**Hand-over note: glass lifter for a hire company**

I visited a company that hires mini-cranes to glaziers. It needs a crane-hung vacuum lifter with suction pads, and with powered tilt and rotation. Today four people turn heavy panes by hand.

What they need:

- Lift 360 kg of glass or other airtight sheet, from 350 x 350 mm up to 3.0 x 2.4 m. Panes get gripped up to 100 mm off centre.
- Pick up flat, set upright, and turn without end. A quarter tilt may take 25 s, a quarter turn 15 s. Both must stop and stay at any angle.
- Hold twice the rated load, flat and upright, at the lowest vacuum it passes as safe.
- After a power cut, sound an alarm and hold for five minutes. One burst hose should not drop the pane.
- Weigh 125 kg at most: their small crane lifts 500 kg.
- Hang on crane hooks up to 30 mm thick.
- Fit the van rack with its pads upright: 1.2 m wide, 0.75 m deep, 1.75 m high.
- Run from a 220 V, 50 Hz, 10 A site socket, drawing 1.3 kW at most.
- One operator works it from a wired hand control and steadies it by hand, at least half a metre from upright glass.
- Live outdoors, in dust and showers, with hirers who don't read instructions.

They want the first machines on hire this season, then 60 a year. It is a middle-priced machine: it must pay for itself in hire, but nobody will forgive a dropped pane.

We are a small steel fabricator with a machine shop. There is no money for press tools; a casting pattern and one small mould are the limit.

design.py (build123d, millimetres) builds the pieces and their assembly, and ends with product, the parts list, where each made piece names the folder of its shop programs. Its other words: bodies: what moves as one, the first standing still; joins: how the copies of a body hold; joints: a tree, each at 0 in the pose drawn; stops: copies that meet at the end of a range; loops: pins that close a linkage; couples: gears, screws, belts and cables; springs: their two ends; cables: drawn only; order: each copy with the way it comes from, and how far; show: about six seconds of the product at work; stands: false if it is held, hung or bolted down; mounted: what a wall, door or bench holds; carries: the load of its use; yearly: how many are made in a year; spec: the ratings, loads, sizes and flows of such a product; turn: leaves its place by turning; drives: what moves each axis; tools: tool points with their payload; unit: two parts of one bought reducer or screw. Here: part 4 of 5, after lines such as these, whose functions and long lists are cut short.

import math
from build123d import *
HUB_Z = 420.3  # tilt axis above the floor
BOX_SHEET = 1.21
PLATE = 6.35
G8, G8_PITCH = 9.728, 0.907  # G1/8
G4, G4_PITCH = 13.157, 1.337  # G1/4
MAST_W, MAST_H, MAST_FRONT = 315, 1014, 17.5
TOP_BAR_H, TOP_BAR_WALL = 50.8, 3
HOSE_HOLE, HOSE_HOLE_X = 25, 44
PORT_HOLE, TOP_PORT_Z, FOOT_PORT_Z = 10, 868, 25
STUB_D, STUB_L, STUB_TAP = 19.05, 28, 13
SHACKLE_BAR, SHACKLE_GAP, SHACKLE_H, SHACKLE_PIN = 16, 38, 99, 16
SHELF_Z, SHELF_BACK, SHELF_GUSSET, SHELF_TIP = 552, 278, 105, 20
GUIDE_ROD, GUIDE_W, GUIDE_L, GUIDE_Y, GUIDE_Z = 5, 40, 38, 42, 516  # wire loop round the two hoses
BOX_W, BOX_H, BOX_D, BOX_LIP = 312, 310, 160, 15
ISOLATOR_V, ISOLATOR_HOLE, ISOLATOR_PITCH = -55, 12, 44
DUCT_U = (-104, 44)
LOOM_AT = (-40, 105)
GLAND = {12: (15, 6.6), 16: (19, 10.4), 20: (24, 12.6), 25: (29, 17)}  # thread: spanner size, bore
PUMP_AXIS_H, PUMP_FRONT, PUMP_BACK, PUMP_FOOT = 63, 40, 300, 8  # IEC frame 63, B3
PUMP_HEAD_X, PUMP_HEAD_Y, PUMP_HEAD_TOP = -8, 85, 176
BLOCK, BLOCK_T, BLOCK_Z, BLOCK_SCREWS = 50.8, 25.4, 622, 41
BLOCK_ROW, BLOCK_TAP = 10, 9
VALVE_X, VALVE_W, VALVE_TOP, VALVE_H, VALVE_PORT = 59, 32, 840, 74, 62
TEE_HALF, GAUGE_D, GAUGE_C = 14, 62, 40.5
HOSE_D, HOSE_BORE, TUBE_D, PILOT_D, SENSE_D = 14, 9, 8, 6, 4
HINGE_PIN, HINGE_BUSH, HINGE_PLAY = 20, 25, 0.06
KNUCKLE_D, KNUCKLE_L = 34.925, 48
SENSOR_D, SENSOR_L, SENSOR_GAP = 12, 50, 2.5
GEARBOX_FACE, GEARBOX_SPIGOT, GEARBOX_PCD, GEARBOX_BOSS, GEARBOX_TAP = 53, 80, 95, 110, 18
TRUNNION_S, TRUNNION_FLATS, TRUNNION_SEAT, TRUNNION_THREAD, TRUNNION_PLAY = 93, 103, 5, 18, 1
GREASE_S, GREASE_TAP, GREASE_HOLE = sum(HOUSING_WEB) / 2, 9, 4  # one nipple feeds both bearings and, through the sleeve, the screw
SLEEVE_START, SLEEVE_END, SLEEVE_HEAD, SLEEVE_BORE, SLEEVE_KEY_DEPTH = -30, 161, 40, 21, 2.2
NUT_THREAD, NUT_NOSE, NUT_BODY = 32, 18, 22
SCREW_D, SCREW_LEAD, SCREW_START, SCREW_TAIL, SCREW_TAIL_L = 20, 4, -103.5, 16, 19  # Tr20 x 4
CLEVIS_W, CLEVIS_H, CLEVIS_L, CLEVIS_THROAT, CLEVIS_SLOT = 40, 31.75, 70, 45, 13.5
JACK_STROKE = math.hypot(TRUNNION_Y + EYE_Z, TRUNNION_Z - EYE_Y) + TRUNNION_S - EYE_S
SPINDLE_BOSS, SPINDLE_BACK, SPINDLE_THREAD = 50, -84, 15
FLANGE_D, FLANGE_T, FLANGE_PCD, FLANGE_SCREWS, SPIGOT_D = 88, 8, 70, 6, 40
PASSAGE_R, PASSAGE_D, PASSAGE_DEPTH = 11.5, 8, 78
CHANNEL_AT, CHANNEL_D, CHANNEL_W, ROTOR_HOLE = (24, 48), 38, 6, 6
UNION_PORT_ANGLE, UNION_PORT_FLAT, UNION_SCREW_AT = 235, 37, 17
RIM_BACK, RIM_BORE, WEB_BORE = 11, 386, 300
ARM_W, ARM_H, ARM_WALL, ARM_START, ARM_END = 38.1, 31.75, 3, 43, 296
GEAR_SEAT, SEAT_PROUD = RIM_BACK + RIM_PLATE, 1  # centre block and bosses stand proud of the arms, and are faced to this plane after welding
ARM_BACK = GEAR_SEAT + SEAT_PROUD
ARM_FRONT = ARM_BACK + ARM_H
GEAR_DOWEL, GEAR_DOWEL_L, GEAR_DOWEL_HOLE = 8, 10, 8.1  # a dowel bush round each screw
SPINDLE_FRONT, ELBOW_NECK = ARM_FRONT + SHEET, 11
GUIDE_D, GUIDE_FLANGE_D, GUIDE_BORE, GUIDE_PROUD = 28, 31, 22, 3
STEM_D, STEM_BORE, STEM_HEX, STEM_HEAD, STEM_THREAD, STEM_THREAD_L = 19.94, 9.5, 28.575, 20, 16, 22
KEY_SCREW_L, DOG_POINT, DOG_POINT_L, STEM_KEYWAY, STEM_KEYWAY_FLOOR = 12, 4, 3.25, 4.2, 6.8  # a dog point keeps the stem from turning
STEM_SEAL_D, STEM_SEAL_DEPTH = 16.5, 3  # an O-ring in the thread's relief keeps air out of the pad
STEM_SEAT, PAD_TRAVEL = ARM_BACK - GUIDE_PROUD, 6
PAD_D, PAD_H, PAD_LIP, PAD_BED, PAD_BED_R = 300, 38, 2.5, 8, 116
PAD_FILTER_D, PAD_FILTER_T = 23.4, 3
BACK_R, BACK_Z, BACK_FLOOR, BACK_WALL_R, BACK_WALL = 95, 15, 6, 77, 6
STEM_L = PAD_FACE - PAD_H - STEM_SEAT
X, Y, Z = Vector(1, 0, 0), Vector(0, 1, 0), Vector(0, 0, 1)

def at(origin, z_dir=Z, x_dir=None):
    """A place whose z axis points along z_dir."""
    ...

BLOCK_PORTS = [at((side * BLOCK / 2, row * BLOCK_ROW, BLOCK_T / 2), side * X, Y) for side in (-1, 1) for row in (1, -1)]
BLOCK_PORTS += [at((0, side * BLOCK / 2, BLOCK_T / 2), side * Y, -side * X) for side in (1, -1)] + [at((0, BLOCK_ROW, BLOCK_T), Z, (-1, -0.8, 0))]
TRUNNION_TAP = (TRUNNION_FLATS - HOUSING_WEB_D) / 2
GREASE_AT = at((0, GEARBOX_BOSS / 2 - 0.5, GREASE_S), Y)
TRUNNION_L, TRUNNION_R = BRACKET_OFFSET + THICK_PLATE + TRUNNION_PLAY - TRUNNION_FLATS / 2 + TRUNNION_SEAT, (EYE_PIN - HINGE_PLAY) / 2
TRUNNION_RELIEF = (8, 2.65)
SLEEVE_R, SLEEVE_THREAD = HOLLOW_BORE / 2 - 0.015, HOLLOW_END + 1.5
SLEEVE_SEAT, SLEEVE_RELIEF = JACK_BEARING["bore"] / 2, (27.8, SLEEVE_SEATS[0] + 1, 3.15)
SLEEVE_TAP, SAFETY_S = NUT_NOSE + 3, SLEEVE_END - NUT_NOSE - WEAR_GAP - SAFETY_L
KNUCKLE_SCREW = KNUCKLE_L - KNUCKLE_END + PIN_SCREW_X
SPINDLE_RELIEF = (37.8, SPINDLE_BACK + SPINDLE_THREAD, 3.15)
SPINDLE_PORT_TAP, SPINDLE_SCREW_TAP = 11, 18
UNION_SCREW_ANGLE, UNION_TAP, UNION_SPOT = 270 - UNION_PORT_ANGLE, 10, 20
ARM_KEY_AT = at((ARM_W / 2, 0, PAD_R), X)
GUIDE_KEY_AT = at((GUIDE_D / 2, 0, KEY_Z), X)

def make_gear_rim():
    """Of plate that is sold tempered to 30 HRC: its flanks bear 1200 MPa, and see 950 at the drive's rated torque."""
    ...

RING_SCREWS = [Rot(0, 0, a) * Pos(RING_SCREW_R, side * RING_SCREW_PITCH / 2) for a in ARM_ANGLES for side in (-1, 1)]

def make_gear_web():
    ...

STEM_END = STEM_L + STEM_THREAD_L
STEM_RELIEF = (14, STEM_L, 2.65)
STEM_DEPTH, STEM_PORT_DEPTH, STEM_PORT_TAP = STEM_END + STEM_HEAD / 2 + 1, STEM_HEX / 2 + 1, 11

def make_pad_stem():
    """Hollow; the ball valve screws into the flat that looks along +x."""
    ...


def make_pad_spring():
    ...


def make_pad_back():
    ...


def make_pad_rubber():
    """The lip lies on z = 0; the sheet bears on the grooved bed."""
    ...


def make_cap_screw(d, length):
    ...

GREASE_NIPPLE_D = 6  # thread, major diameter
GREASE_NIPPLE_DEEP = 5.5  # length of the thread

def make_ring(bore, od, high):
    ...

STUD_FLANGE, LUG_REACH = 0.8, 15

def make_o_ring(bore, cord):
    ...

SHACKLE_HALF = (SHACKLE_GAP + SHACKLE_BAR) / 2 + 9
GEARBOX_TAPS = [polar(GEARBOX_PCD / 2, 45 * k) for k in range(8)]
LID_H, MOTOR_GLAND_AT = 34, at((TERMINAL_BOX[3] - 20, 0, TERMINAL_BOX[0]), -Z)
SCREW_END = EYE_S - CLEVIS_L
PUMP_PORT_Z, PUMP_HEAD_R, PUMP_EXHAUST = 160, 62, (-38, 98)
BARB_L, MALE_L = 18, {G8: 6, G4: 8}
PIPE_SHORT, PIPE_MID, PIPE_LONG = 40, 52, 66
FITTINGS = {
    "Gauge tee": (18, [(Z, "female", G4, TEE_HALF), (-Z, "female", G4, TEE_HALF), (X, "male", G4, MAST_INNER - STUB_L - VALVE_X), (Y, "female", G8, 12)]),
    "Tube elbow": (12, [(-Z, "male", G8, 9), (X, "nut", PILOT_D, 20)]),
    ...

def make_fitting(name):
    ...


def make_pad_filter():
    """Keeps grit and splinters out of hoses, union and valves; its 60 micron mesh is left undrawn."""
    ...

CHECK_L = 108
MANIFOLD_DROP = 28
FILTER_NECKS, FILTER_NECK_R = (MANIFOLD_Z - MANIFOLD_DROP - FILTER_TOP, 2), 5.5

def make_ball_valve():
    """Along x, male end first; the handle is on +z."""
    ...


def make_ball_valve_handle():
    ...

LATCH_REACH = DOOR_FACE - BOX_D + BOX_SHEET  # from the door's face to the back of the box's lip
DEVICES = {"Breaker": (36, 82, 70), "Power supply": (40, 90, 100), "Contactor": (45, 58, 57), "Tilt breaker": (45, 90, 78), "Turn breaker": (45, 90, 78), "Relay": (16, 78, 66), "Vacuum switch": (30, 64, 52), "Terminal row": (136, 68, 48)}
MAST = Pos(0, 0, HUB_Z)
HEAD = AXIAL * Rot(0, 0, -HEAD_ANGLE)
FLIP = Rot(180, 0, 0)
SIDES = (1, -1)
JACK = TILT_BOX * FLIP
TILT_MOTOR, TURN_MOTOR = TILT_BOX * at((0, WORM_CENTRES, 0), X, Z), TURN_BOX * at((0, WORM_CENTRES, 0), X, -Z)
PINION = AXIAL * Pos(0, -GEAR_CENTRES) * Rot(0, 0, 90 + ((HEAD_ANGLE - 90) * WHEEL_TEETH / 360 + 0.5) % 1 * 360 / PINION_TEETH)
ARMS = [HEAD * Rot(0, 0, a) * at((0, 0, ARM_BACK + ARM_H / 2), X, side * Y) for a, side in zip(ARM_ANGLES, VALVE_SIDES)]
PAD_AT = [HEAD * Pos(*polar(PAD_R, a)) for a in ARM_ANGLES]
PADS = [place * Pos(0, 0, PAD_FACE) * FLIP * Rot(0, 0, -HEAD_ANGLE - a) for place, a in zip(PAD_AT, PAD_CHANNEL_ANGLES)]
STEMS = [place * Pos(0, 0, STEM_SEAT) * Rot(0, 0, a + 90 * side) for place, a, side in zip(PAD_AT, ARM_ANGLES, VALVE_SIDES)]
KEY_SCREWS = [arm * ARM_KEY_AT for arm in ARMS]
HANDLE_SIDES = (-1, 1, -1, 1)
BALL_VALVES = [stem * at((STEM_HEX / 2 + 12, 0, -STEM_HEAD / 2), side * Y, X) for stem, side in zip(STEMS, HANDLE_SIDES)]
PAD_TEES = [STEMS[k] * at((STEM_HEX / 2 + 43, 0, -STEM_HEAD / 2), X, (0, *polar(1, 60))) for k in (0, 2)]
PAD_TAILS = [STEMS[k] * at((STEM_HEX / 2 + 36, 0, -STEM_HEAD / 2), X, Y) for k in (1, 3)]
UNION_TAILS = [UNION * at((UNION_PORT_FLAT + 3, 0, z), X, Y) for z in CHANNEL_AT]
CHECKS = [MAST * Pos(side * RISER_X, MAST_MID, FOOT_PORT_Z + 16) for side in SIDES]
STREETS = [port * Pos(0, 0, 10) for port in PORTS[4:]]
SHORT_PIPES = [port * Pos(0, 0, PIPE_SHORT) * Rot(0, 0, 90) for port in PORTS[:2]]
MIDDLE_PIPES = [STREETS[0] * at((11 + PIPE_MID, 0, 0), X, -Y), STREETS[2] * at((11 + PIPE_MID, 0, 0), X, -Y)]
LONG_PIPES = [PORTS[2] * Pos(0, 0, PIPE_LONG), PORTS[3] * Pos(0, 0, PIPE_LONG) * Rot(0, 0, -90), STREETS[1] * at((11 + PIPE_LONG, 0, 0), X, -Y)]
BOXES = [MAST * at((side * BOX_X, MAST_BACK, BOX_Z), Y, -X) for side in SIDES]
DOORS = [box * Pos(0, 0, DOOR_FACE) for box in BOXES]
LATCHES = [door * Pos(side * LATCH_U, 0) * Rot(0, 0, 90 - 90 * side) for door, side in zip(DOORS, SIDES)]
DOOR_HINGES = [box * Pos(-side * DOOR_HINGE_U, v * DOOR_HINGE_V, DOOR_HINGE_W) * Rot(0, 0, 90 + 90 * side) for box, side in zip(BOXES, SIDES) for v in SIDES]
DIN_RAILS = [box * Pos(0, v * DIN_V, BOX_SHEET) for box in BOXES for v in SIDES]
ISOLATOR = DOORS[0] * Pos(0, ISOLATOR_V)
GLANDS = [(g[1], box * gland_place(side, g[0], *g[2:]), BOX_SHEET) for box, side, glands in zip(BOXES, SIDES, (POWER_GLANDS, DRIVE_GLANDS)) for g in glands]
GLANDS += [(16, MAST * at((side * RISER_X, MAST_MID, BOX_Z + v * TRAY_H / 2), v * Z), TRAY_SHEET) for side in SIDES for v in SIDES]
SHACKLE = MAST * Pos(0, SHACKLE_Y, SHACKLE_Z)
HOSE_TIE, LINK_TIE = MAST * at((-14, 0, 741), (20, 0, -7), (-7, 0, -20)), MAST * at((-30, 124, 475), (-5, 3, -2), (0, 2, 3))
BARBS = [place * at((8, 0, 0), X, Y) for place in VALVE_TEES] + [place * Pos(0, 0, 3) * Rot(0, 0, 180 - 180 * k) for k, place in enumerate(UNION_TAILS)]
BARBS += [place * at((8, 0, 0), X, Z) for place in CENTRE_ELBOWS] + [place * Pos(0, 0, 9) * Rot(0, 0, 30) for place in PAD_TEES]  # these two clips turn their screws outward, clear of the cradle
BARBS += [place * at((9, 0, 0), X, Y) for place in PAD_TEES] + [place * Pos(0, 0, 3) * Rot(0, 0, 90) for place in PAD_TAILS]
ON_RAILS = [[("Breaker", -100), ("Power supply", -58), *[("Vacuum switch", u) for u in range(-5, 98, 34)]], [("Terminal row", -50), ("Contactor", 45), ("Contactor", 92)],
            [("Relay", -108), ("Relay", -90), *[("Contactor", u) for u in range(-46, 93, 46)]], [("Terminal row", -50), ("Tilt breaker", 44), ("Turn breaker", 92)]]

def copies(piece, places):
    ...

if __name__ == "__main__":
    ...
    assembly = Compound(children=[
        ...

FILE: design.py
        *copies(make_ring(6.4, GEAR_DOWEL, GEAR_DOWEL_L), [HEAD * place * Pos(0, 0, GEAR_SEAT - GEAR_DOWEL_L / 2) for place in RING_SCREWS]),  # Gear dowel
        HEAD * Pos(0, 0, RIM_BACK) * make_gear_rim(),  # Gear rim-1
        HEAD * Pos(0, 0, GEAR_SEAT - PLATE) * make_gear_web(),  # Gear web-1
        *copies(make_cap_screw(6, 20), [HEAD * place * Pos(0, 0, GEAR_SEAT - PLATE) * FLIP for place in RING_SCREWS]),  # Gear screw
        *copies(make_pad_stem(), STEMS),  # Pad stem
        *copies(make_o_ring(14, 1.5), [stem * Pos(0, 0, STEM_L + STEM_RELIEF[2] / 2) for stem in STEMS]),  # Stem O-ring
        *copies(make_pad_spring(), [place * Pos(0, 0, ARM_FRONT) for place in PAD_AT]),  # Pad spring
        *copies(make_pad_back(), PADS),  # Pad back
        *copies(make_pad_rubber(), PADS),  # Pad rubber
        *copies(make_pad_filter(), [pad * Pos(0, 0, BACK_Z - PAD_FILTER_T) for pad in PADS]),  # Pad filter
        *copies(make_ball_valve(), BALL_VALVES),  # Ball valve
        *copies(make_ball_valve_handle(), BALL_VALVES),  # Valve handle
        *copies(make_fitting("Hose tee"), PAD_TEES),  # Hose tee
    ])


def n(name, *numbers):
    """Copies of a piece: n("Pin", 3) is the first three, n("Pin", 2, 4) the second to the fourth."""
    first, last = (1, *numbers)[-2:] if numbers else (1, 1)
    return [f"{name}-{k}" for k in range(first, last + 1)]


def spot(place, x=0, y=0, z=0):
    return [round(v, 3) for v in (place * Pos(x, y, z)).position]


def heading(place, x=0, y=0, z=1):
    return [round(v, 6) for v in (place * Pos(x, y, z)).position - place.position]


def thread(male, d, pitch, start, end):
    return {"male": male, "d": d, "pitch": pitch, "from": list(start), "to": list(end)}


def bore(d, pitch, place, depth):
    return thread(False, d, pitch, spot(place), spot(place, z=-depth))


def axial(male, d, pitch, start, end):
    return thread(male, d, pitch, (0, 0, start), (0, 0, end))


def made(name, material, finish, *threads):
    return {name: {"folder": name.lower().replace(" ", "_"), "material": material, "finish": finish, **({"threads": list(threads)} if threads else {})}}


def bought(name, what, material=None, finish=None, grams=None, *threads, **more):
    entry = {"bought": what, "material": material, "finish": finish, "grams": grams, "threads": list(threads), **more}
    return {name: {key: value for key, value in entry.items() if value}}


def fitting(name, what, grams):
    pitch = {G8: G8_PITCH, G4: G4_PITCH}
    threads = [thread(kind == "male", d, pitch[d], way * reach, way * (reach + (MALE_L[d] if kind == "male" else -MALE_L[d] - 1))) for way, kind, d, reach in FITTINGS[name][1] if kind in ("male", "female")]
    return bought(name, what, "brass", "brass", grams, *threads)


def gearmotor(name, what, motor_grams):
    taps = [bore(8, 1.25, at((x, y, side * GEARBOX_FACE), side * Z), GEARBOX_TAP) for side in SIDES for x, y in GEARBOX_TAPS]
    return {**bought(f"{name} gearbox", what, "aluminium", BLACK, 4400, *taps), **bought(f"{name} worm wheel", what, "phosphor bronze", "bronze", 1500),
            **bought(f"{name} motor", what, "steel", BLACK, motor_grams, bore(16, 1.5, MOTOR_GLAND_AT, 11)), **bought(f"{name} rotor", what, "steel", "steel", 2200)}


ORANGE, BEIGE, BLACK, GREY = "#f4632a paint", "#d9ceb2 paint", "#1d1d1f paint", "#6c6866 plastic"
S235, S355 = "mild steel S235", "structural steel S355"
PENDANT_UNIT = "pendant control station, 8 push buttons, 24 V, IP65"
SHACKLE_UNIT, LATCH_UNIT = "D shackle 16 mm with screw pin, 2 t", "quarter-turn cabinet latch with wing knob and friction detent"
GAUGE_UNIT, VALVE_UNIT = "vacuum gauge, 62 mm dial, 0 to -100 kPa, bottom stud G1/4", "solenoid valve 3/2 for vacuum, 24 V DC 6 W, open to the reserve at rest"
SCREW_UNIT, BALL_UNIT = "lead screw Tr20x4, rolled, with machined ends, bronze nut, safety nut and wiper", "mini ball valve G1/4, male to female"
HUB_UNIT, JACK_UNIT = "taper roller bearing 32008, 40 x 68 x 19", "taper roller bearing 32006, 30 x 55 x 17"
ISOLATOR_UNIT = "red and yellow handle for a main switch, padlockable"

pieces = {}
for entry in [
    *[made(name, S235, ORANGE) for name in ("Upright", "Upright cap", "Top bar", "Lug", "Shelf", "Tray", "Rail sleeve", "Rail half", "Cross tube", "Hose guide", "Hinge block", "Outer bracket", "Inner bracket", "Sensor bracket",
                                            "Tilt stop", "Hub", "Lever", "Rib", "Cradle web", "Gearbox seat", "Arm cap")],
    *[made(name, S355, ORANGE) for name in ("Cradle plate", "Centre block", "Front plate", "Back plate", "Screw boss")],
    *[made(name, "steel DC01", BEIGE) for name in ("Power box", "Drive box", "Box top", "Power floor", "Drive floor", "Power door", "Drive door")],
    *[made(name, S355, "zinc steel") for name in ("Gear web", "Pinion washer")],
    made("Gear rim", "alloy steel 42CrMo4", "zinc steel"),
    made("Pendant holder", "steel DC01", ORANGE),
    made("Arm", S355, ORANGE, bore(6, 1, ARM_KEY_AT, ARM_WALL)),
    made("Stem guide", S355, ORANGE, bore(6, 1, GUIDE_KEY_AT, (GUIDE_D - GUIDE_BORE) / 2)),
    made("Drain cap", S235, ORANGE, bore(G8, G8_PITCH, Pos(0, 0, PLATE), PLATE)),
    made("Port stub", S235, ORANGE, bore(G4, G4_PITCH, Pos(0, 0, STUB_L), STUB_TAP)),
    made("Knuckle", S235, ORANGE, bore(8, 1.25, at((KNUCKLE_D / 2, 0, KNUCKLE_SCREW), X), (KNUCKLE_D - HINGE_PIN) / 2)),
    made("Hinge bush", "phosphor bronze", "bronze"),
    made("Hinge pin", "steel C45", "zinc steel"),
    made("Suction block", "aluminium 6061-T6", "aluminium", *[bore(G8, G8_PITCH, port, BLOCK_TAP - 2) for port in BLOCK_PORTS]),
    made("Jack housing", "aluminium 6061-T6", ORANGE, *[bore(10, 1.5, at((side * (TRUNNION_FLATS / 2 - TRUNNION_SEAT), 0, TRUNNION_S), side * X), TRUNNION_TAP - TRUNNION_SEAT) for side in SIDES], bore(6, 1, GREASE_AT, GREASE_TAP)),
    made("Jack spacer", "aluminium 6061-T6", ORANGE),
    made("Trunnion pin", "alloy steel 42CrMo4", "zinc steel", axial(True, 10, 1.5, TRUNNION_L + TRUNNION_RELIEF[1], TRUNNION_L + TRUNNION_THREAD)),
    made("Drive sleeve", "steel C45", "steel", axial(True, 30, 1.5, SLEEVE_THREAD, SLEEVE_RELIEF[1]), axial(False, NUT_THREAD, 1.5, SLEEVE_END, SLEEVE_END - SLEEVE_TAP)),
    made("Clevis", "steel C45", "zinc steel", axial(False, SCREW_TAIL, 1.5, CLEVIS_L, CLEVIS_THROAT)),
    made("Pinion", "alloy steel 42CrMo4", "steel"),
    made("Spindle", S355, ORANGE, axial(True, 40, 1.5, SPINDLE_BACK, SPINDLE_RELIEF[1]), *[bore(G8, G8_PITCH, Pos(0, side * PASSAGE_R, SPINDLE_FRONT), SPINDLE_PORT_TAP) for side in SIDES]),
    made("Seal sleeve", "steel C45", "steel"),
    made("Union rotor", "brass C360", "brass"),
    made("Union body", "stainless steel 303", "stainless steel", *[bore(G4, G4_PITCH, at((UNION_PORT_FLAT, 0, z), X), UNION_TAP) for z in CHANNEL_AT]),
    made("Union cap", "stainless steel 303", "stainless steel"),
    made("Pad stem", "alloy steel 42CrMo4", "zinc steel", axial(True, STEM_THREAD, 1.5, STEM_L + STEM_RELIEF[2], STEM_END), bore(G4, G4_PITCH, at((STEM_HEX / 2, 0, -STEM_HEAD / 2), X), STEM_PORT_TAP)),
    made("Pad spring", "stainless steel 304", "stainless steel"),
    made("Pad back", "aluminium A356", BLACK, axial(False, STEM_THREAD, 1.5, PAD_H - STEM_SEAL_DEPTH, BACK_Z)),
    made("Pad rubber", "rubber NBR", "#2a2829 rubber"),

    *[bought(name, what) for name, what in (
        ("Rail screw", "ISO4762 M6x50"), ("Rail nut", "ISO7040 M6"), ("Sensor nut", "ISO4035 M12x1"), ("Pump screw", "ISO4017 M6x20"), ("Pump nut", "ISO7040 M6"), ("Box screw", "ISO7380 M6x12"), ("Box nut", "CLINCH M6"),
        ("Cam nut", "ISO7040 M6"), ("Isolator screw", "ISO7380 M4x12"), ("Panel nut", "ISO4032 M4"), ("Rail stud", "STUD M5x10"), ("Stud nut", "ISO4032 M5"), ("Earth nut", "ISO7040 M5"), ("Cap screw", "ISO4017 M8x16"), ("Housing screw", "ISO4762 M8x90"),
        ("Nut set screw", "ISO4026 M4x4"), ("Clevis set screw", "ISO4026 M6x10"), ("Eye nut", "ISO7040 M12"), ("Pin set screw", "ISO4026 M8x8"), ("Gearbox screw", "ISO10642 M8x35"), ("Pinion screw", "ISO4762 M10x20"),
        ("Flange screw", "ISO4762 M8x20"), ("Flange dowel", "ISO2338 4x12"), ("Torque screw", "ISO4762 M8x8"), ("Union dowel", "ISO2338 4x12"), ("Union O-ring", "ORING 39x3"), ("Passage O-ring", "ORING 9x1.5"), ("Stem O-ring", "ORING 14x1.5"), ("Union screw", "ISO4762 M6x90"))],
    *[bought(name, what, None, "blackened steel") for name, what in (("Block screw", "ISO4762 M4x35"), ("Panel screw", "ISO7380 M4x10"), ("Gear screw", "ISO4762 M6x20"))],
    bought("Eye pin", "shoulder screw ISO 7379, 16 x 40, M12", "alloy steel 42CrMo4", "blackened steel", 110, axial(True, 12, 1.75, -40, -58)),
    bought("Pivot bush", "wrapped bush 16 x 18 x 10, PTFE lined", "bronze", "bronze", 4),
    bought("Stem bush", "wrapped bush 20 x 22 x 10, PTFE lined", "bronze", "bronze", 5),
    bought("Key screw", "set screw with dog point ISO 4028, M6 x 12", "alloy steel 42CrMo4", "zinc steel", 2, axial(True, 6, 1, 0, DOG_POINT_L - KEY_SCREW_L)),
    bought("Gear dowel", "dowel bush 8 x 6.4 x 10, hardened and ground", "bearing steel 100Cr6", "ground steel", 1.4),
    bought("Drain plug", "taper screw plug DIN906 R1/8, steel, hexagon socket 5", "steel", "zinc steel", 3.6, axial(True, G8, G8_PITCH, 0, -8)),
    bought("Grease nipple", "grease nipple M6, DIN 71412 A, straight", "zinc steel", "zinc steel", 3.1, axial(True, GREASE_NIPPLE_D, 1, -GREASE_NIPPLE_DEEP, 0)),
    bought("Sleeve key", "thin parallel key ISO 2491, 8 x 5 x 50", "steel C45", "steel", 15),
    bought("Pinion key", "parallel key DIN 6885 A, 8 x 7 x 50", "steel C45", "steel", 21),
    bought("Hub bearing cup", HUB_UNIT, "bearing steel 100Cr6", "ground steel", 89),
    bought("Hub bearing cone", HUB_UNIT, "bearing steel 100Cr6", "ground steel", 181),
    bought("Jack bearing cup", JACK_UNIT, "bearing steel 100Cr6", "ground steel", 56),
    bought("Jack bearing cone", JACK_UNIT, "bearing steel 100Cr6", "ground steel", 114),
    bought("Hub seal", "shaft seal 50 x 72 x 8, NBR", "rubber NBR", "black rubber", 28),
    bought("Jack seal", "shaft seal 40 x 55 x 7, NBR", "rubber NBR", "black rubber", 14),
    bought("Spindle lock nut", "self-locking slotted shaft nut M40x1.5", "steel", "zinc steel", 85, axial(False, 40, 1.5, 0, 9)),
    bought("Jack lock nut", "self-locking slotted shaft nut M30x1.5", "steel", "zinc steel", 43, axial(False, 30, 1.5, 0, 7)),
    bought("Lead screw", SCREW_UNIT, "steel C45", "steel", 615, axial(True, SCREW_TAIL, 1.5, SCREW_END, SCREW_END + SCREW_TAIL_L)),
    bought("Lead nut", SCREW_UNIT, "phosphor bronze", "bronze", 237, axial(True, NUT_THREAD, 1.5, 0, -NUT_NOSE)),
    bought("Safety nut", SCREW_UNIT, "phosphor bronze", "bronze", 60),
    bought("Screw wiper", SCREW_UNIT, "TPU", "black plastic", 2),
    gearmotor("Tilt", "worm gearbox motor size 063, 7.5:1, 0.37 kW, 220 V single phase, 1380 rpm, with start capacitor and 4 N m spring brake", 5600),
    gearmotor("Turn", "worm gearbox motor size 063, 100:1, 0.25 kW, 220 V single phase, 1380 rpm, with start capacitor and spring brake set to 1 N m", 5000),
    bought("Motor gland", "cable gland M16 x 1.5, nylon, IP68", "PA6", GREY, 8, axial(True, 16, 1.5, 0, -9)),
    bought("Gearbox cap", "deep shaft cover for a size 063 worm gear unit", "ABS", BLACK, 60),
    bought("Limit sensor", "inductive proximity switch M12x1, 24 V DC 200 mA, normally closed, 4 mm", "brass", "nickel", 25, axial(True, SENSOR_D, 1, 0, SENSOR_L)),
    bought("Shackle bow", SHACKLE_UNIT, "steel", "zinc steel", 480, thread(False, SHACKLE_PIN, 2, (SHACKLE_HALF - 18, 0, 0), (SHACKLE_HALF, 0, 0))),
    bought("Shackle pin", "screw pin for a 16 mm D shackle", "steel", "zinc steel", 170, axial(True, SHACKLE_PIN, 2, SHACKLE_HALF - 18, SHACKLE_HALF)),

    bought("Pump", "diaphragm vacuum pump 4.5 m3/h, 220 V 180 W, with thermal cut-out", "aluminium", BLACK, 8000, *[bore(4, 0.7, at((0, PUMP_FRONT, BLOCK_Z - SHELF_Z), -Y) * place, 14) for place in GridLocations(BLOCK_SCREWS, BLOCK_SCREWS, 2, 2)],
           bore(G8, G8_PITCH, at((PUMP_HEAD_X - PUMP_HEAD_R, PUMP_HEAD_Y, PUMP_PORT_Z), -X), 10), bore(G8, G8_PITCH, Pos(*PUMP_EXHAUST, PUMP_HEAD_TOP), 10)),
    fitting("Gauge tee", "brass cross G1/4 with a G1/8 side port", 60),
    fitting("Tube elbow", "compression elbow G1/8 for 6 mm tube", 20),
    fitting("Sense elbow", "compression elbow G1/8 for 4 mm tube", 17),
    fitting("Valve tee", "swivel branch tee G1/8, with a barb for 9 mm hose and a compression nut for 4 mm tube", 32),
    fitting("Suction elbow", "compression elbow G1/8 for 8 mm tube", 24),
    bought("Blanking plug", "blanking plug for an 8 mm compression fitting", "brass", "brass", 5),
    fitting("Exhaust elbow", "long street elbow G1/8", 28),
    fitting("Hose elbow", "swivel elbow hose barb fitting G1/8, hose 9 mm", 26),
    fitting("Foot elbow", "street elbow G1/4", 40),
    fitting("Street elbow", "street elbow G1/8", 22),
    fitting("Hose tail", "hose barb fitting G1/4, hose 9 mm", 22),
    fitting("Hose tee", "hose barb tee G1/4 on the run, hose 9 mm", 42),
    *[fitting(name, f"swivel compression elbow G1/8 for 8 mm tube, on a {long} mm nipple", 18 + long // 2) for name, long in (("Short pipe", PIPE_SHORT), ("Middle pipe", PIPE_MID), ("Long pipe", PIPE_LONG))],
    bought("Hose clip", "worm-drive hose clip 10 to 16 mm", "stainless steel 304", "stainless steel", 9),
    bought("Filter clip", "worm-drive hose clip 8 to 12 mm", "stainless steel 304", "stainless steel", 3),
    bought("Pad filter", "filter disc for a suction pad, 23 mm, 60 micron mesh", "stainless steel 304", "blackened steel", 5),
    *[bought(name, "cable tie 3.6 x 140, nylon, 180 N", "PA6", "black plastic", 0.7, flexible=True) for name in ("Hose tie", "Cable tie")],
    bought("Check valve", "non-return valve for vacuum G1/4, with compression nut for 8 mm tube", "brass", "brass", 190, axial(True, G4, G4_PITCH, 0, -8)),
    bought("Relief valve", "vacuum relief valve -80 kPa, 8 mm stem", "brass", "brass", 130),
    bought("Manifold", "brass manifold, G1/8 and two compression ports for 6 mm tube", "brass", "brass", 130, bore(G8, G8_PITCH, at((0, 0, -MANIFOLD_DROP), -Z), 9)),
    bought("Pilot tube", "polyurethane tube 6 x 4", "TPU", "black plastic", 2, flexible=True),
    bought("Air filter", "in-line air filter with clear bowl", "PC", "clear", 25, axial(True, G8, G8_PITCH, FILTER_NECKS[0], FILTER_NECKS[0] + MALE_L[G8])),
    bought("Air filter element", "in-line air filter with clear bowl", "card", "#e2bd6b paint", 8),
    bought("Silencer", "exhaust filter with clear bowl", "PC", "clear", 22, axial(True, G8, G8_PITCH, FILTER_NECKS[1], FILTER_NECKS[1] + MALE_L[G8])),
    bought("Silencer element", "exhaust filter with clear bowl", "card", "#e6dcc2 paint", 8),
    bought("Gauge stem", GAUGE_UNIT, "brass", "brass", 26, axial(True, G4, G4_PITCH, 0, -8)),
    bought("Gauge case", GAUGE_UNIT, "steel", "#1c2230 paint", 77),
    bought("Gauge dial", GAUGE_UNIT, "aluminium", "white paint", 4),
    bought("Gauge pointer", GAUGE_UNIT, "aluminium", "black paint", 0.4),
    bought("Gauge screw", GAUGE_UNIT, "steel", "zinc steel", 0.5),
    bought("Solenoid valve", VALVE_UNIT, "aluminium", "#d6d2c6 paint", 110, axial(True, G4, G4_PITCH, TOP_PORT_Z - TEE_HALF - VALVE_TOP, TOP_PORT_Z - TEE_HALF - VALVE_TOP + 8), *[bore(G8, G8_PITCH, at((side * VALVE_W / 2, 0, -VALVE_PORT), side * X), 8) for side in SIDES]),
    bought("Valve coil", VALVE_UNIT, "PA6", "black plastic", 120),
    bought("Ball valve", BALL_UNIT, "brass", "nickel", 62, thread(True, G4, G4_PITCH, (-12, 0, 0), (-21, 0, 0)), thread(False, G4, G4_PITCH, (21, 0, 0), (12, 0, 0))),
    bought("Valve handle", BALL_UNIT, "PA6", "black plastic", 4),

    bought("Mains plug", "mains plug IRAM 2073, 250 V 10 A, earthed", "PVC", "black plastic", 45),
    bought("Door gasket", "self-adhesive soft foam strip 9 x 20", "foam", "black rubber", 15),
    *[bought(f"{hand} hinge {half}", f"weld-on hinge 8 x 40, {hand.lower()} hand, {half}", S235, BEIGE, 9) for hand in ("Left", "Right") for half in ("foot", "socket")],
    bought("Door pin", "headed grooved pin 4 x 40", "steel", "zinc steel", 4),
    bought("Latch housing", LATCH_UNIT, "PA6", "black plastic", 10, axial(True, 20, 1.5, 0, 0.2 - LATCH_REACH)),
    bought("Latch knob", LATCH_UNIT, "PA6", "black plastic", 14, axial(True, 6, 1, -LATCH_REACH - 3, -LATCH_REACH - 11)),
    bought("Latch nut", "lock nut M20x1.5", "steel", "zinc steel", 7, axial(False, 20, 1.5, 0, 5)),
    bought("Latch cam", "tongue for a quarter-turn latch", "steel", "zinc steel", 18),
    *[bought(f"{colour} lamp", f"signal lamp 22 mm, LED, 24 V, {colour.lower()}{more}", "PC", f"{code} plastic", 18, axial(True, 22, 1.5, 0, -27))
      for colour, code, more in (("Green", "#35d9a8", ""), ("Red", "#8e1f1a", ", flashing, with buzzer"), ("Yellow", "#e2a712", ""))],
    bought("Lamp nut", "ring nut M22x1.5 for a signal lamp", "PA6", "black plastic", 2, axial(False, 22, 1.5, 0, 5)),
    bought("Isolator plate", ISOLATOR_UNIT, "ABS", "#f0cd45 plastic", 14),
    bought("Isolator knob", ISOLATOR_UNIT, "PA6", "#c8402c plastic", 24),
    bought("Isolator switch", "main switch 2-pole, 230 V 20 A", "PA6", "black plastic", 130, *[bore(4, 0.7, place, 12) for place in GridLocations(ISOLATOR_PITCH, ISOLATOR_PITCH, 2, 2)]),
    bought("Earth stud", "weld stud M5 x 10 for the earth bond", "steel", "copper", 2, axial(True, 5, 0.8, STUD_FLANGE, 10)),
    bought("Earth lug", "ring terminal M5 for 2.5 mm2, tinned", "copper", "nickel", 1),
    bought("Loom clamp", "self-adhesive cable clamp, nylon", "PA6", "white plastic", 2),
    bought("Wire duct", "slotted wire duct 25 x 25", "PVC", "grey plastic", 22),
    bought("Buzzer", "alarm sounder 24 V, 100 dB, with a sealed mouth, a supply-failure input and its own standby cell", "ABS", "black plastic", 60),
    bought("DIN rail", "top-hat rail 35 x 7.5, EN 60715", "steel", "zinc steel", 88),
    *[bought(name, what, "PA6", finish, grams) for name, what, finish, grams in (
        ("Breaker", "circuit breaker 2-pole C10, 230 V, DIN rail", "white plastic", 220), ("Power supply", "power supply 230 V to 24 V DC 2.5 A, DIN rail", "#3b6ea8 plastic", 330),
        ("Contactor", "mini contactor 230 V 9 A AC-3, coil 24 V DC, with auxiliary contacts, DIN rail", "light grey plastic", 220),
        ("Tilt breaker", "motor protection breaker 2.5 to 4 A, 230 V, DIN rail", "grey plastic", 260), ("Turn breaker", "motor protection breaker 1.6 to 2.5 A, 230 V, DIN rail", "grey plastic", 260),
        ("Relay", "monostable relay 24 V DC 8 A, two changeover contacts, in a DIN rail socket", "#e08a2c plastic", 70), ("Vacuum switch", "vacuum switch, adjustable from -20 to -90 kPa, changeover, 24 V, DIN rail", "black plastic", 90),
        ("Terminal row", "terminal block, 52 ways on two decks, 2.5 mm2, with earth, finger-safe, DIN rail", "#c9c2a8 plastic", 300))],
    *[bought(f"Gland M{d}", f"cable gland M{d} x 1.5, nylon, IP68", "PA6", GREY, d // 2, axial(True, d, 1.5, 0, -9)) for d in GLAND],
    *[bought(f"Gland nut M{d}", f"gland lock nut M{d} x 1.5, nylon", "PA6", GREY, 2, axial(False, d, 1.5, 0, 5)) for d in GLAND],
    bought("Elbow gland", "elbow cable gland M16 x 1.5, nylon", "PA6", "black plastic", 12, axial(True, 16, 1.5, 0, -9)),
    bought("Pendant case", PENDANT_UNIT, "PP", "#f2de45 plastic", 560),
    bought("Pendant back", PENDANT_UNIT, "PP", "black plastic", 138),
    bought("Pendant plug", PENDANT_UNIT, "PP", "#5a3a30 plastic", 2),
    bought("Pendant boot", PENDANT_UNIT, "rubber", "black rubber", 110),
    bought("Pendant panel", PENDANT_UNIT, "PC", "#e6e4ea plastic", 6),
    bought("Button collar", PENDANT_UNIT, "PA6", "black plastic", 3),
    *[bought(name, PENDANT_UNIT, "PA6", finish, 3) for name, finish in (("White button", "white plastic"), ("Black button", "#38363a plastic"), ("Stop button", "#e8463c plastic"))],
]:
    pieces.update(entry)

JACK_WAY = heading(JACK)
BACKWARD = [-v for v in JACK_WAY]
PAD_PARTS = [[f"{name}-{k + 1}" for name in ("Pad stem", "Stem O-ring", "Pad back", "Pad rubber", "Pad filter", "Ball valve")] + more
             for k, more in enumerate((["Hose tee-1", "Hose clip-7", "Hose clip-9"], ["Hose tail-3", "Hose clip-11"], ["Hose tee-2", "Hose clip-8", "Hose clip-10"], ["Hose tail-4", "Hose clip-12"]))]
PENDANT_PARTS = ["Pendant case-1", "Pendant back-1", "Pendant plug-1", "Pendant boot-1", "Pendant panel-1", *n("Button collar", 8), *n("White button", 3), *n("Black button", 4), "Stop button-1"]
LAMP_PARTS = ["Green lamp-1", "Red lamp-1", "Yellow lamp-1"]

bodies = {
    "mast": ["Upright-1"],
    "shackle": ["Shackle bow-1", "Shackle pin-1"],
    "cradle": ["Cradle plate-1", "Hub-1", *n("Knuckle", 2), *n("Hinge pin", 2), *n("Pin set screw", 2), "Lever-1", "Pivot bush-3", "Rib-1", "Cradle web-1", "Gearbox seat-1", *n("Gearbox screw", 4), "Turn gearbox-1", "Turn motor-1", "Motor gland-2",
               "Gearbox cap-2", *n("Cap screw", 3, 4), *n("Hub bearing cup", 2), *n("Hub seal", 2), "Union body-1", "Torque screw-1", *n("Hose tail", 2), *n("Hose clip", 3, 4)],
    "head": ["Spindle-1", "Seal sleeve-1", "Spindle lock nut-1", *n("Hub bearing cone", 2), "Union rotor-1", *n("Union dowel", 2), *n("Union O-ring", 3), *n("Passage O-ring", 2), "Union cap-1", "Union screw-1", *n("Flange screw", FLANGE_SCREWS), "Flange dowel-1",
             "Centre block-1", "Front plate-1", "Back plate-1", *n("Arm", 4), *n("Arm cap", 4), *n("Stem guide", 4), *n("Stem bush", 8), *n("Key screw", 4), *n("Screw boss", 8),
             "Gear rim-1", "Gear web-1", *n("Gear dowel", 8), *n("Gear screw", 8), *n("Pad spring", 4), *n("Hose elbow", 2), *n("Hose clip", 5, 6)],
    "pinion": ["Pinion-1", "Pinion key-1", "Pinion washer-1", "Pinion screw-1", "Turn worm wheel-1"],
    "turn rotor": ["Turn rotor-1"],
    "jack": ["Jack housing-1", "Jack spacer-1", "Grease nipple-1", "Tilt gearbox-1", "Tilt motor-1", "Motor gland-1", "Gearbox cap-1", *n("Cap screw", 2), *n("Housing screw", 4), *n("Trunnion pin", 2), *n("Jack bearing cup", 2), "Jack seal-1"],
    "jack nut": ["Drive sleeve-1", "Tilt worm wheel-1", "Sleeve key-1", *n("Jack bearing cone", 2), "Jack lock nut-1", "Lead nut-1", "Safety nut-1", "Screw wiper-1", "Nut set screw-1"],
    "tilt rotor": ["Tilt rotor-1"],
    "jack screw": ["Lead screw-1", "Clevis-1", "Clevis set screw-1", "Eye pin-1", "Eye nut-1"],
    **{f"pad {k + 1}": parts for k, parts in enumerate(PAD_PARTS)},
    **{f"pad valve {k}": [f"Valve handle-{k}"] for k in range(1, 5)},
    "main switch": ["Isolator knob-1"],
    "power door": ["Power door-1", "Door gasket-1", *n("Left hinge socket", 2), "Latch housing-1", "Latch nut-1", *LAMP_PARTS, *n("Lamp nut", 3), "Isolator plate-1", "Isolator switch-1", *n("Isolator screw", 4),
                   "Wire duct-1", *n("Panel screw", 2), *n("Panel nut", 2), "Earth stud-3", "Earth lug-3", "Earth nut-3"],
    "drive door": ["Drive door-1", "Door gasket-2", *n("Right hinge socket", 2), "Latch housing-2", "Latch nut-2", "Earth stud-4", "Earth lug-4", "Earth nut-4"],
    "power latch": ["Latch knob-1", "Latch cam-1", "Cam nut-1"],
    "drive latch": ["Latch knob-2", "Latch cam-2", "Cam nut-2"],
}


def joined(how, firsts, seconds):
    """Pairs in order; a single copy on either side meets all of the other."""
    firsts, seconds = ([side] if isinstance(side, str) else side for side in (firsts, seconds))
    return [[firsts[k % len(firsts)], seconds[k % len(seconds)], how] for k in range(max(len(firsts), len(seconds)))]


UPRIGHTS = n("Upright", 2)
# Welds are MIG, airtight at the uprights' caps and stubs; the boxes are TIG welded, their earth studs by stud gun.
# The reserves are flooded with cavity wax through their drains after painting.
# Pipe threads go in with sealant; screws without a self-locking nut, the pad stems, trunnion pins, lead nut and clevis with threadlocker.
joins = [
    *[pair for part in (n("Upright cap", 2), n("Drain cap", 2), n("Tilt stop", 2), "Top bar-1", n("Port stub", 4), "Shelf-1", n("Tray", 2), n("Rail sleeve", 2), "Cross tube-1", n("Hinge block", 2)) for pair in joined("weld", part, UPRIGHTS)],
    *joined("weld", ["Lug-1", "Hose guide-1", "Sensor bracket-1", "Outer bracket-1", "Inner bracket-1", "Rail half-1", "Pendant holder-1"], ["Top bar-1", "Upright-1", "Upright-1", "Upright-2", "Cross tube-1", "Rail half-2", "Rail half-2"]),
    *joined("weld", ["Hub-1", *n("Knuckle", 2), "Lever-1", "Rib-1", "Gearbox seat-1"], "Cradle plate-1"),
    *joined("weld", "Cradle web-1", ["Lever-1", "Rib-1", "Hub-1", "Cradle plate-1"]),
    *[pair for part in ("Centre block-1", "Front plate-1", "Back plate-1") for pair in joined("weld", n("Arm", 4), part)],
    *joined("weld", "Front plate-1", "Centre block-1"), *joined("weld", n("Arm cap", 4) + n("Stem guide", 4), n("Arm", 4)),
    *joined("weld", n("Screw boss", 8), [arm for arm in n("Arm", 4) for _ in SIDES]),
    *joined("weld", "Gear rim-1", "Gear web-1"),
    *joined("weld", [*n("Box top", 2), "Power floor-1", "Drive floor-1"], ["Power box-1", "Drive box-1"]),
    *joined("weld", n("Left hinge foot", 2), "Power box-1"), *joined("weld", n("Left hinge socket", 2), "Power door-1"),
    *joined("weld", n("Right hinge foot", 2), "Drive box-1"), *joined("weld", n("Right hinge socket", 2), "Drive door-1"),
    *joined("weld", n("Earth stud", 5), ["Power box-1", "Drive box-1", "Power door-1", "Drive door-1", "Drive box-1"]),
    *joined("press", n("Hinge bush", 2), n("Hinge block", 2)),
    *joined("press", n("Pivot bush", 3), ["Outer bracket-1", "Inner bracket-1", "Lever-1"]),
    *joined("press", n("Hub bearing cup", 2) + n("Hub seal", 2), "Hub-1"),
    *joined("press", n("Jack bearing cup", 2) + ["Jack seal-1"], "Jack housing-1"),
    *joined("press", n("Union dowel", 2) + n("Hub bearing cone", 2), "Spindle-1"),
    *joined("press", n("Jack bearing cone", 2), "Drive sleeve-1"), *joined("press", "Flange dowel-1", "Centre block-1"), *joined("press", "Screw wiper-1", "Lead nut-1"),
    *joined("press", n("Stem bush", 8), n("Stem guide", 4)), *joined("press", n("Gear dowel", 8), n("Screw boss", 8)), *joined("press", n("Pad filter", 4), n("Pad rubber", 4)),
    *joined("press", n("Rail stud", 4) + n("Box nut", 4), "Power box-1"), *joined("press", n("Rail stud", 5, 8) + n("Box nut", 5, 8), "Drive box-1"),
    *joined("press", n("Door pin", 4), n("Left hinge foot", 2) + n("Right hinge foot", 2)),
    *joined("overmould", n("Pad rubber", 4), n("Pad back", 4)),
    *joined("glue", [*n("Door gasket", 2), "Loom clamp-1"], ["Power door-1", "Drive door-1", "Power box-1"]),
    *joined("clamp", n("Hose clip", 12), [*n("Valve tee", 2), *n("Hose tail", 2), *n("Hose elbow", 2), *n("Hose tee", 2), *n("Hose tee", 2), *n("Hose tail", 3, 4)]),
    *joined("clamp", n("Filter clip", 2), "Air filter-1"),
    *joined("crimp", n("Pilot tube", 2), n("Tube elbow", 2)), *joined("crimp", n("Pilot tube", 2), "Manifold-1"),
    *joined("crimp", ["Relief valve-1", *n("Blanking plug", 3)], ["Long pipe-1", *n("Short pipe", 2), "Long pipe-3"]),
    *joined("rests", ["Mains plug-1", "Pendant case-1"], ["Shelf-1", "Pendant holder-1"]),  # as stowed; at work the plug sits in the crane's extension lead, and the pendant in the operator's hand
]
RAIL_PARTS, counted = [], {}
for k, row in enumerate(ON_RAILS):
    RAIL_PARTS.append([])
    for name, u in row:
        counted[name] = counted.get(name, 0) + 1
        RAIL_PARTS[k].append(f"{name}-{counted[name]}")
    joins += joined("snap", RAIL_PARTS[k], f"DIN rail-{k + 1}")


def hinge(name, on, place, axis=(0, 0, 1), moves=None, **more):
    return {"name": name, "type": "hinge", "on": on, "moves": moves or name, "at": spot(place), "axis": heading(place, *axis), **more}


joints = [
    hinge("tilt", "mast", MAST, (1, 0, 0), "cradle", range=[0, 90]),
    hinge("turn", "cradle", HEAD, moves="head"),
    hinge("pinion", "cradle", PINION),
    hinge("turn rotor", "cradle", TURN_MOTOR),
    hinge("jack", "mast", JACK * Pos(0, 0, TRUNNION_S), (1, 0, 0)),
    {"name": "jack screw", "type": "slide", "on": "jack", "moves": "jack screw", "at": spot(JACK, z=SLEEVE_END), "axis": JACK_WAY, "range": [0, round(JACK_STROKE, 1)]},
    hinge("jack nut", "jack", JACK),
    hinge("tilt rotor", "jack", TILT_MOTOR),
    hinge("shackle", "mast", SHACKLE, (1, 0, 0), slack=True),
    *[{"name": f"pad {k + 1}", "type": "slide", "on": "head", "moves": f"pad {k + 1}", "at": spot(place, z=ARM_BACK), "axis": [0, 1, 0], "range": [0, PAD_TRAVEL]} for k, place in enumerate(PAD_AT)],
    *[hinge(f"{box} door", "mast", DOOR_HINGES[2 * k], (0, 1, 0), range=[0, 205], after={f"{box} latch": 90}, holds_by="hand") for k, box in enumerate(("power", "drive"))],
    *[hinge(f"{box} latch", f"{box} door", LATCHES[k], range=[0, 90], holds_by=[f"Latch housing-{k + 1}", f"Latch knob-{k + 1}"]) for k, box in enumerate(("power", "drive"))],
    # A quarter turn shuts off a pad, or the mains.
    *[hinge(f"pad valve {k + 1}", f"pad {k + 1}", place, (0, 0, -side), range=[0, 90], holds_by=[f"Ball valve-{k + 1}", f"Valve handle-{k + 1}"]) for k, (place, side) in enumerate(zip(BALL_VALVES, HANDLE_SIDES))],
    hinge("main switch", "power door", ISOLATOR, range=[0, 90], holds_by=["Isolator plate-1", "Isolator knob-1"]),
]


def put(names, way, travel=40, **more):
    return {"put": [names] if isinstance(names, str) else names, "from": list(way), "travel": travel, **more}


def each(names, places, way=(0, 0, 1), travel=30):
    """One step a copy, each along a direction of its own place."""
    return [put(name, heading(place, *way), travel) for name, place in zip(names, places)]


def group(name, first, *steps):
    return {"group": name, "steps": [{"put": [first] if isinstance(first, str) else first}, *steps]}


def both_sides(name, way=1, travel=40, first=1):
    return [put(f"{name}-{first + k}", X * side * way, travel) for k, side in enumerate(SIDES)]


def gearmotor_parts(name):
    return [f"{name} {part}-1" for part in ("gearbox", "worm wheel", "motor", "rotor")]


def into_box(name, *moves):
    """In through the door's opening, then sideways under its lip."""
    return {"put": [name], "path": [*[list(move) for move in moves], [0, BOX_D + 10, 0]]}


def to_middle(box, place):
    way = box.position - place.position
    return Vector(way.X, 0, way.Z) / 11


def gland_steps(chosen):
    steps = []
    for k in chosen:
        size, place, wall = GLANDS[k]
        number = sum(g[0] == size for g in GLANDS[:k + 1])
        nut = f"Gland nut M{size}-{number}"
        steps += [put(f"Gland M{size}-{number}", heading(place), 12), into_box(nut, heading(place, z=-20), to_middle(BOXES[k // 4], place)) if wall == BOX_SHEET else put(nut, heading(place, z=-1), 10)]
    return steps


def earth_steps(k, way):
    return [put(f"Earth {part}-{k}", way, 15) for part in ("stud", "lug", "nut")]


def door_steps(k, hand):
    return [put(n(f"{hand} hinge socket", 2), X * SIDES[k], 15), *earth_steps(k + 3, -Y), put(f"Door gasket-{k + 1}", -Y, 20), put([f"Latch housing-{k + 1}", f"Latch knob-{k + 1}"], Y), put(f"Latch nut-{k + 1}", -Y),
            put(f"Latch cam-{k + 1}", -Y, 15), put(f"Cam nut-{k + 1}", -Y, 15)]


def box_steps(k, hand):
    nuts = [{"put": [name], "path": [[0, 5, 0], [0, 0, side * 30]]} for name, side in zip(n("Box nut", 4 * k + 1, 4 * k + 4), (-1, 1, -1, 1))]
    return [*nuts, put(n("Rail stud", 4 * k + 1, 4 * k + 4), -Y, 15), put(f"Box top-{k + 1}", Z, 20), put(("Power floor-1", "Drive floor-1")[k], -Z, 20), put(n(f"{hand} hinge foot", 2), Y, 15),
            *earth_steps(k + 1, Y), *gland_steps([4 * k + i for i in (2, 3, 0, 1)]), put(n("DIN rail", 2 * k + 1, 2 * k + 2), Y, 170),
            put(n("Stud nut", 4 * k + 1, 4 * k + 4), Y, 15)]


def rail_step(k):
    return put(RAIL_PARTS[2 * k] + RAIL_PARTS[2 * k + 1], Y, 170)


# Each weldment is machined and painted after its last weld, before anything is screwed or pressed into it, save the boxes' nuts and rail studs, which are pressed in first.
order = [
    {"put": ["Upright-1"]}, put("Top bar-1", -X), put("Cross tube-1", -X), put("Inner bracket-1", -X, 140), put("Sensor bracket-1", -X), put("Hose guide-1", -X),
    group("left upright", "Upright-2", put("Outer bracket-1", X)), put("@left upright", -X),
    put(n("Drain cap", 2), -Z), put(n("Upright cap", 2), Z), put("Lug-1", Z), put(n("Hinge block", 2), -Y), *both_sides("Tilt stop", -1, 20), *both_sides("Port stub", -1), *both_sides("Port stub", first=3), put("Shelf-1", Y, 110),
    *both_sides("Tray"), *both_sides("Rail sleeve"), *both_sides("Rail half", travel=80), put("Pendant holder-1", Z), put(n("Rail screw", 4), Z, 55), put(n("Rail nut", 4), -Z, 15), put(n("Drain plug", 2), -Z, 12),
    *both_sides("Hinge bush", -1, 45), put("Pivot bush-1", X, 15), put("Pivot bush-2", X, 15),
    put("Sensor nut-2", Y, 10), put("Limit sensor-1", -Y, 55), put("Sensor nut-1", -Y, 20), {"put": ["Sensor nut-4"], "path": [[0, 0, 20], [0, 100, 0]]}, put("Limit sensor-2", -Z, 55), put("Sensor nut-3", -Z, 20),

    *[group(f"pad {k}", f"Pad back-{k}", {"put": [f"Pad rubber-{k}"], "in_place": "poured"}, put(f"Pad filter-{k}", -Y, 20)) for k in range(1, 5)],
    group("gear", "Gear rim-1", put("Gear web-1", -Y, 15)),
    group("head", "Centre block-1", *each(n("Arm", 4), ARMS), put(n("Screw boss", 8), Y), put(n("Stem guide", 4), Y, 60), *each(n("Arm cap", 4), ARMS), put("Front plate-1", -Y), put("Back plate-1", Y),
          put(n("Stem bush", 4), Y, 15), put(n("Stem bush", 5, 8), -Y, 15), put([*n("Gear dowel", 8), "Flange dowel-1"], Y, 15), put("@gear", Y), put(n("Gear screw", 8), Y, 25),
          put("Spindle-1", Y), put(n("Flange screw", FLANGE_SCREWS), Y, 25), put(n("Union dowel", 2), Y, 15),
          put(n("Pad stem", 4), Y, 90), *each(n("Key screw", 4), KEY_SCREWS, travel=15), put(n("Stem O-ring", 4), -Y, 25), put(n("Pad spring", 4), -Y, 50), *[put(f"@pad {k}", -Y, 25) for k in range(1, 5)],
          *[put([f"Ball valve-{k + 1}", f"Valve handle-{k + 1}"], heading(place, 1, 0, 0), 12) for k, place in enumerate(BALL_VALVES)], *each(n("Hose tee", 2) + n("Hose tail", 3, 4), PAD_TEES + PAD_TAILS, travel=12),
          put(n("Hose elbow", 2), -Y, 12)),
    group("union", "Union rotor-1", *[put(name, Y, 70) for name in n("Union O-ring", 3)], put(n("Passage O-ring", 2), -Y, 5), put("Union body-1", Y, 75), put("Union cap-1", Y, 10)),
    group("pinion", "Pinion-1", put("Pinion key-1", heading(PINION, 0, 1, 0), 10)),
    group("turn drive", gearmotor_parts("Turn"), put("@pinion", -Y, 120), put("Pinion washer-1", Y, 10), put("Pinion screw-1", Y, 25), put("Gearbox cap-2", Y, 25), put(n("Cap screw", 3, 4), Y, 20),
          put("Motor gland-2", heading(TURN_MOTOR, z=-1), 12)),
    # Hub and jack: the front bearing goes in first, and its seal onto its seat. The shaft is pressed home against a tube that backs the front cone through the open rear bore,
    # so no force passes the rollers. Then the rear cup is pressed in, and its cone is pressed on by its own ring, with the shaft backed from the front.
    group("cradle", "Cradle plate-1", put("Hub-1", Y), *both_sides("Knuckle", travel=55), put("Lever-1", Z, 220), put("Rib-1", Y), put("Cradle web-1", Y, 70), put("Gearbox seat-1", Y), put("Pivot bush-3", -X, 15),
          put("@turn drive", Y, 70), put(n("Gearbox screw", 4), -Y, 45),
          put(["Hub bearing cup-1", "Hub bearing cone-1"], -Y), put("Hub seal-1", -Y, 15)),
    put("@cradle", -Y, 220), *both_sides("Hinge pin", travel=90), put(n("Pin set screw", 2), Y, 12),
    put("@head", -Y, 130), put(["Hub bearing cup-2", "Hub bearing cone-2"], Y, 55), put("Hub seal-2", Y, 35), put("Seal sleeve-1", Y, 30), put("Spindle lock nut-1", Y, 20), put("@union", Y), put("Union screw-1", Y, 95), put("Torque screw-1", -Z, 20), *each(n("Hose tail", 2), UNION_TAILS, travel=12),

    group("jack", "Jack housing-1", put(["Jack bearing cup-1", "Jack bearing cone-1"], JACK_WAY), put("Jack seal-1", JACK_WAY, 12), put("Drive sleeve-1", JACK_WAY, 170), put(["Jack bearing cup-2", "Jack bearing cone-2"], BACKWARD, 120),
          put("Jack lock nut-1", BACKWARD, 100), put("Sleeve key-1", heading(JACK, 0, 1, 0), 10), put("Jack spacer-1", BACKWARD, 105), put(gearmotor_parts("Tilt"), BACKWARD, 95), put(n("Housing screw", 4), JACK_WAY, 95),
          put(["Lead nut-1", "Safety nut-1", "Screw wiper-1", "Lead screw-1"], JACK_WAY, 270), put(["Nut set screw-1", "Grease nipple-1"], heading(JACK, 0, 1, 0), 10), put("Clevis-1", JACK_WAY, 25), put("Clevis set screw-1", X, 15),
          put("Gearbox cap-1", BACKWARD, 55), put(n("Cap screw", 2), BACKWARD, 20), put("Motor gland-1", heading(TILT_MOTOR, z=-1), 12)),
    put("@jack", BACKWARD, 260), *both_sides("Trunnion pin", travel=37), put("Eye pin-1", X, 62), put("Eye nut-1", -X, 20),

    group("pump", "Pump-1", put("Suction block-1", -Y), put(n("Block screw", 4), -Y), *each(n("Street elbow", 3), STREETS, travel=10),
          *each(n("Short pipe", 2) + n("Middle pipe", 2) + n("Long pipe", 3), SHORT_PIPES + MIDDLE_PIPES + LONG_PIPES, travel=10), put("Relief valve-1", Z, 12), put(n("Blanking plug", 3), Y, 10), put("Suction elbow-1", -X, 10), put("Exhaust elbow-1", Z, 10),
          put(["Silencer-1", "Silencer element-1"], Y, 12)),
    put("@pump", Y, 320), put(n("Pump nut", 4), Z, 3), put(n("Pump screw", 4), -Z, 25),
    *both_sides("Gauge tee", -1, 12), *[put([f"Gauge {part}-{k}" for part in ("stem", "case", "dial", "pointer")] + n("Gauge screw", 2 * k - 1, 2 * k), Z, 9) for k in (1, 2)], *[put([f"Solenoid valve-{k}", f"Valve coil-{k}"], -Z, 10) for k in (1, 2)],
    *both_sides("Tube elbow", -1, 10), put(n("Sense elbow", 2), Y, 10), *both_sides("Valve tee", travel=8), put(n("Pilot tube", 2), Z, 12), put("Manifold-1", Z, 12),
    group("air filter", ["Air filter-1", "Air filter element-1"], *[put(name, Z, 45) for name in n("Filter clip", 2)]), put("@air filter", -Z, 10),
    *both_sides("Foot elbow", travel=12), *[{"put": [name], "path": [[0, 0, 10], [side * 350, 0, 0]]} for name, side in zip(n("Check valve", 2), SIDES)], *gland_steps(range(8, 12)), *each(n("Hose clip", 12), BARBS, travel=30),

    group("power box", "Power box-1", *box_steps(0, "Left"), into_box("Loom clamp-1", X * -20), into_box("Buzzer-1", X * -20), put(n("Panel screw", 3, 5), X, 15), put(n("Panel nut", 3, 5), -X, 10), rail_step(0)),
    group("drive box", "Drive box-1", *box_steps(1, "Right"), *[into_box(f"Earth {part}-5", X * 25) for part in ("stud", "lug", "nut")], put("Elbow gland-1", -X, 12), into_box("Gland nut M16-8", X * 20), rail_step(1)),
    put("@power box", Y, 180), put("@drive box", Y, 180), put(n("Box screw", 8), -Y, 20),
    group("power door", "Power door-1", *door_steps(0, "Left"), put(LAMP_PARTS, Y, 45), put(n("Lamp nut", 3), -Y, 45), put("Isolator switch-1", -Y), put(["Isolator plate-1", "Isolator knob-1"], Y), put(n("Isolator screw", 4), Y, 15),
          put("Wire duct-1", -Y), put(n("Panel screw", 2), Y, 15), put(n("Panel nut", 2), -Y, 30)),
    group("drive door", "Drive door-1", *door_steps(1, "Right")),
    *[{"put": [f"@{box} door"], "turn": {"at": spot(place, side * (BOX_W / 2 - BOX_LIP), 0, BOX_D), "axis": [0, 0, 1], "angle": side * 2}, "path": [[side * 10, 0, 0], [0, 80, 0]]} for box, place, side in zip(("power", "drive"), BOXES, SIDES)],
    put(n("Door pin", 4), Z, 42),
    put(PENDANT_PARTS, Z, 60), put("Mains plug-1", Z), put("Shackle bow-1", Z, 50), put("Shackle pin-1", -X, 80), {"put": ["Hose tie-1", "Cable tie-1"], "in_place": "tied"},
]


def via(x, y, z, way=None, body="mast"):
    """A station of a cable, measured from the tilt axis."""
    return body, Vector(x, y, z + HUB_Z), way


def on(place, point, way=None, body="mast"):
    """A station in the frame of a fitting, a box or the head."""
    return body, Vector(spot(place, *point)), way and heading(place, *way)


def run(d, finish, *stations):
    """A station without a direction lies smoothly between its neighbours."""
    through = []
    for k, (body, point, way) in enumerate(stations):
        way = Vector(way) if way else (point - stations[k - 1][1]).normalized() + (stations[k + 1][1] - point).normalized()
        through.append([body, [round(v, 2) for v in point], [round(v, 4) for v in way.normalized()]])
    return {"d": d, "finish": finish, "through": through}


def barb(k, way, body):
    return on(BARBS[k - 1], (0, 0, BARB_L), (0, 0, way), body)


def through_gland(k, way, aside=0, across=0):
    """Both ends of a gland; way is 1 outward and -1 inward."""
    size, place, wall = GLANDS[k]
    return [on(place, (aside, across, z), (0, 0, way)) for z in (-10, 1.15 * GLAND[size][0] + 1)[::way]]


def terminal(rail, k, side, way, along=0, deeper=0):
    """The upper (side 1) or lower (-1) terminals of a rail's k-th device; way is 1 out of them and -1 into them."""
    name, u = ON_RAILS[rail][k]
    return on(DIN_RAILS[rail], (u + along, side * DEVICES[name][1] / 2, 0.55 * DEVICES[name][2] - deeper), (0, side * way, 0))


def pair(first, second, sag=20):
    """Two single wires between terminals, each given as rail, device, side and place along it."""
    wires = []
    for colour, deeper in zip(WIRES, (0, 5)):
        start, end = terminal(*first[:3], 1, first[3], deeper), terminal(*second[:3], -1, second[3], deeper)
        arch = [("mast", (start[1] + end[1]) / 2 + Z * first[2] * sag, end[1] - start[1])] if first[2] == second[2] else []
        wires.append(run(2.5, colour, start, *arch, end))
    return wires


def to_door(k, start, *stations):
    """The k-th wire of the loom: down through the clamp, in a loop that lets the door open fully, then along the duct."""
    a, b = 3 * (k % 5) - 6, 3 * (k // 5)
    loop = [on(POWER_BOX, (-115, 5 - b, 75 + a), (-1, 0, 0.7)), on(POWER_BOX, (b - 140, LOOM_AT[0], LOOM_AT[1] + a), (0, -1, 0)), on(POWER_BOX, (b - 138, a - 115, 128), (0, 0, 1))]
    return run(2.5, WIRES[k % 2], start, *loop, on_door(DOORS[0], (-133 - a, -55, -22 - b), (0, 1, 0)), on_door(DOORS[0], (DUCT_U[0] - 12, a, -15 - b), (1, 0, 0)), *stations)


def on_door(place, point, way):
    return on(place, point, way, "power door")


def riser(side, *stations):
    """Over the upright, through the tray and down to the non-return valve."""
    first = 9 - side
    return [*stations, via(side * 118, 134, 812), via(side * 158, 124, 840), via(side * 190, 84, 815), *through_gland(first, -1), *through_gland(first + 1, 1), on(CHECKS[side < 0], (0, 0, CHECK_L), (0, 0, -1))]


def spoke(side, circuit):
    """From the spindle to the first pad of a circuit."""
    return [barb(5 + circuit, 1, "head"), *[on(HEAD, (side * x, side * y, SPINDLE_FRONT + HOSE_D / 2 + 1), body="head") for x, y in ((20, 175), (72, 221))], barb(9 + circuit, -1, f"pad {2 * circuit + 1}")]


HOSE, CABLE, EARTH = "#dcd5da plastic", "black rubber", "#8fb51e plastic"
WIRES = ("#7a4a26 plastic", "#2b4fa0 plastic")
POWER_BOX, DRIVE_BOX = BOXES
LUG_MOUTH = (LUG_REACH - 2, 0, STUD_FLANGE + 2.2)
TILT_LEAD, TURN_LEAD = [[on(motor * MOTOR_GLAND_AT, (0, 0, z), (0, 0, -1), body) for z in (1.15 * GLAND[16][0] + 1, -11)] for motor, body in ((TILT_MOTOR, "jack"), (TURN_MOTOR, "cradle"))]

# Supply rails
#   220 V 50 Hz, 10 A: plug, mains lead 3 x 1.5 mm2, main switch, breaker C10; the lead's earth core ends on the terminal row, which is wired to a stud in each box and door.
#   The box screws clamp on bare metal and bond the mast; pump, jack and cradle are earthed by a core of their motor's lead.
#   24 V DC, 2.5 A: the power supply; it feeds contactor coils, valves, switches, lamps and pendant (1.4 A at most).
# Loads and inputs
#   Pump, 180 W, 1.5 A: its contactor, switched by the vacuum switch of either reserve (on at -65 kPa, off at -72); pump lead 3 x 1 mm2.
#   Tilt motor, 0.37 kW, 3 A (11 A at start): motor breaker and an interlocked pair of 9 A contactors; lead 5 x 1.5 mm2.
#   Turn motor, 0.25 kW, 2.2 A (8 A at start): the same again, with its own breaker; its lead hangs in a loop over the tilt hinge. No wire crosses the turn axis.
#   Brakes: each is lifted by a rectifier in its motor's terminal box, and falls in when the contactors drop.
#   The motors run only while their button is held; the operator steers by eye, so neither axis has an encoder.
#   Tilt and turning lock each other out: the coils of each motor's pair are fed through a break contact of both contactors of the other pair.
#   Two limit sensors open the tilt contactors at 0 and 90 degrees; leads 3 x 0.25 mm2.
#   Valves, 2 x 6 W: each has its own relay and its own lead, 3 x 0.75 mm2. Unpowered, they grip.
#     Both release buttons together pull the relays in, one on their 24 V side and one on their 0 V side; each relay then holds itself until the grip button opens its hold.
#     A power cut drops both, so the lifter grips, and still grips when the mains returns.
#   Pad vacuum: a second switch in each circuit is piped to the pad side of its valve, and closes beyond -60 kPa, so a top-up of the reserves sets off no alarm.
#     The yellow lamp (safe to lift) lights through both in series. Either one open, with its relay at grip, works the red lamp (low vacuum) and the sounder.
#     The sounder also sounds from its own cell when the 24 V fails; the green lamp shows the supply. The lamps hang on the door loom.
#   Stop button: drops the stop contactor in the power box, which feeds both motor breakers and holds itself; pump and valves stay as they are.
#     It stays out until the grip button resets it, through a break contact of each direction contactor, so not while one is welded or its button stuck. Pendant lead 12 x 0.5 mm2.
#   The link cable, 18 x 1 mm2, carries both rails and the signals from box to box. Of each box's 52 terminals, 42 at most are taken.
#   A gland that takes several leads has an insert with a hole for each; of the wires inside the boxes only the main runs are drawn
cables = [
    # Vacuum hoses: valve, union, spindle, first pad, second pad
    run(HOSE_D, HOSE, barb(1, 1, "mast"), via(88, 40, 862), via(78, 40, 922), via(HOSE_HOLE_X, GUIDE_Y, MAST_H - TOP_BAR_H + 1.5, (-1, 0, 1.1)), via(0, GUIDE_Y, MAST_H - 30, (-1, 0, 0)), via(-HOSE_HOLE_X, GUIDE_Y, MAST_H - TOP_BAR_H + 1.5, (-1, 0, -1.1)),
        via(-88, 36, 905), via(-104, 24, 835), via(-78, 2, 768), on(HOSE_TIE, (0, 0, 0), (0, 0, 1)), via(62, 0, 710), via(100, 0, 635), via(104, 40, 550, (0, 0.2, -1)), via(104, 45, 500), via(103, 95, 340), via(107, 128, 203, (0, 0.15, -1)),
        via(54, 142, -168, (-0.8, 0, -0.6), "cradle"), via(0, 142, -184, (-1, 0, 0), "cradle"), via(-68, 134, -116, (0, -0.1, 1), "cradle"), barb(4, -1, "cradle")),
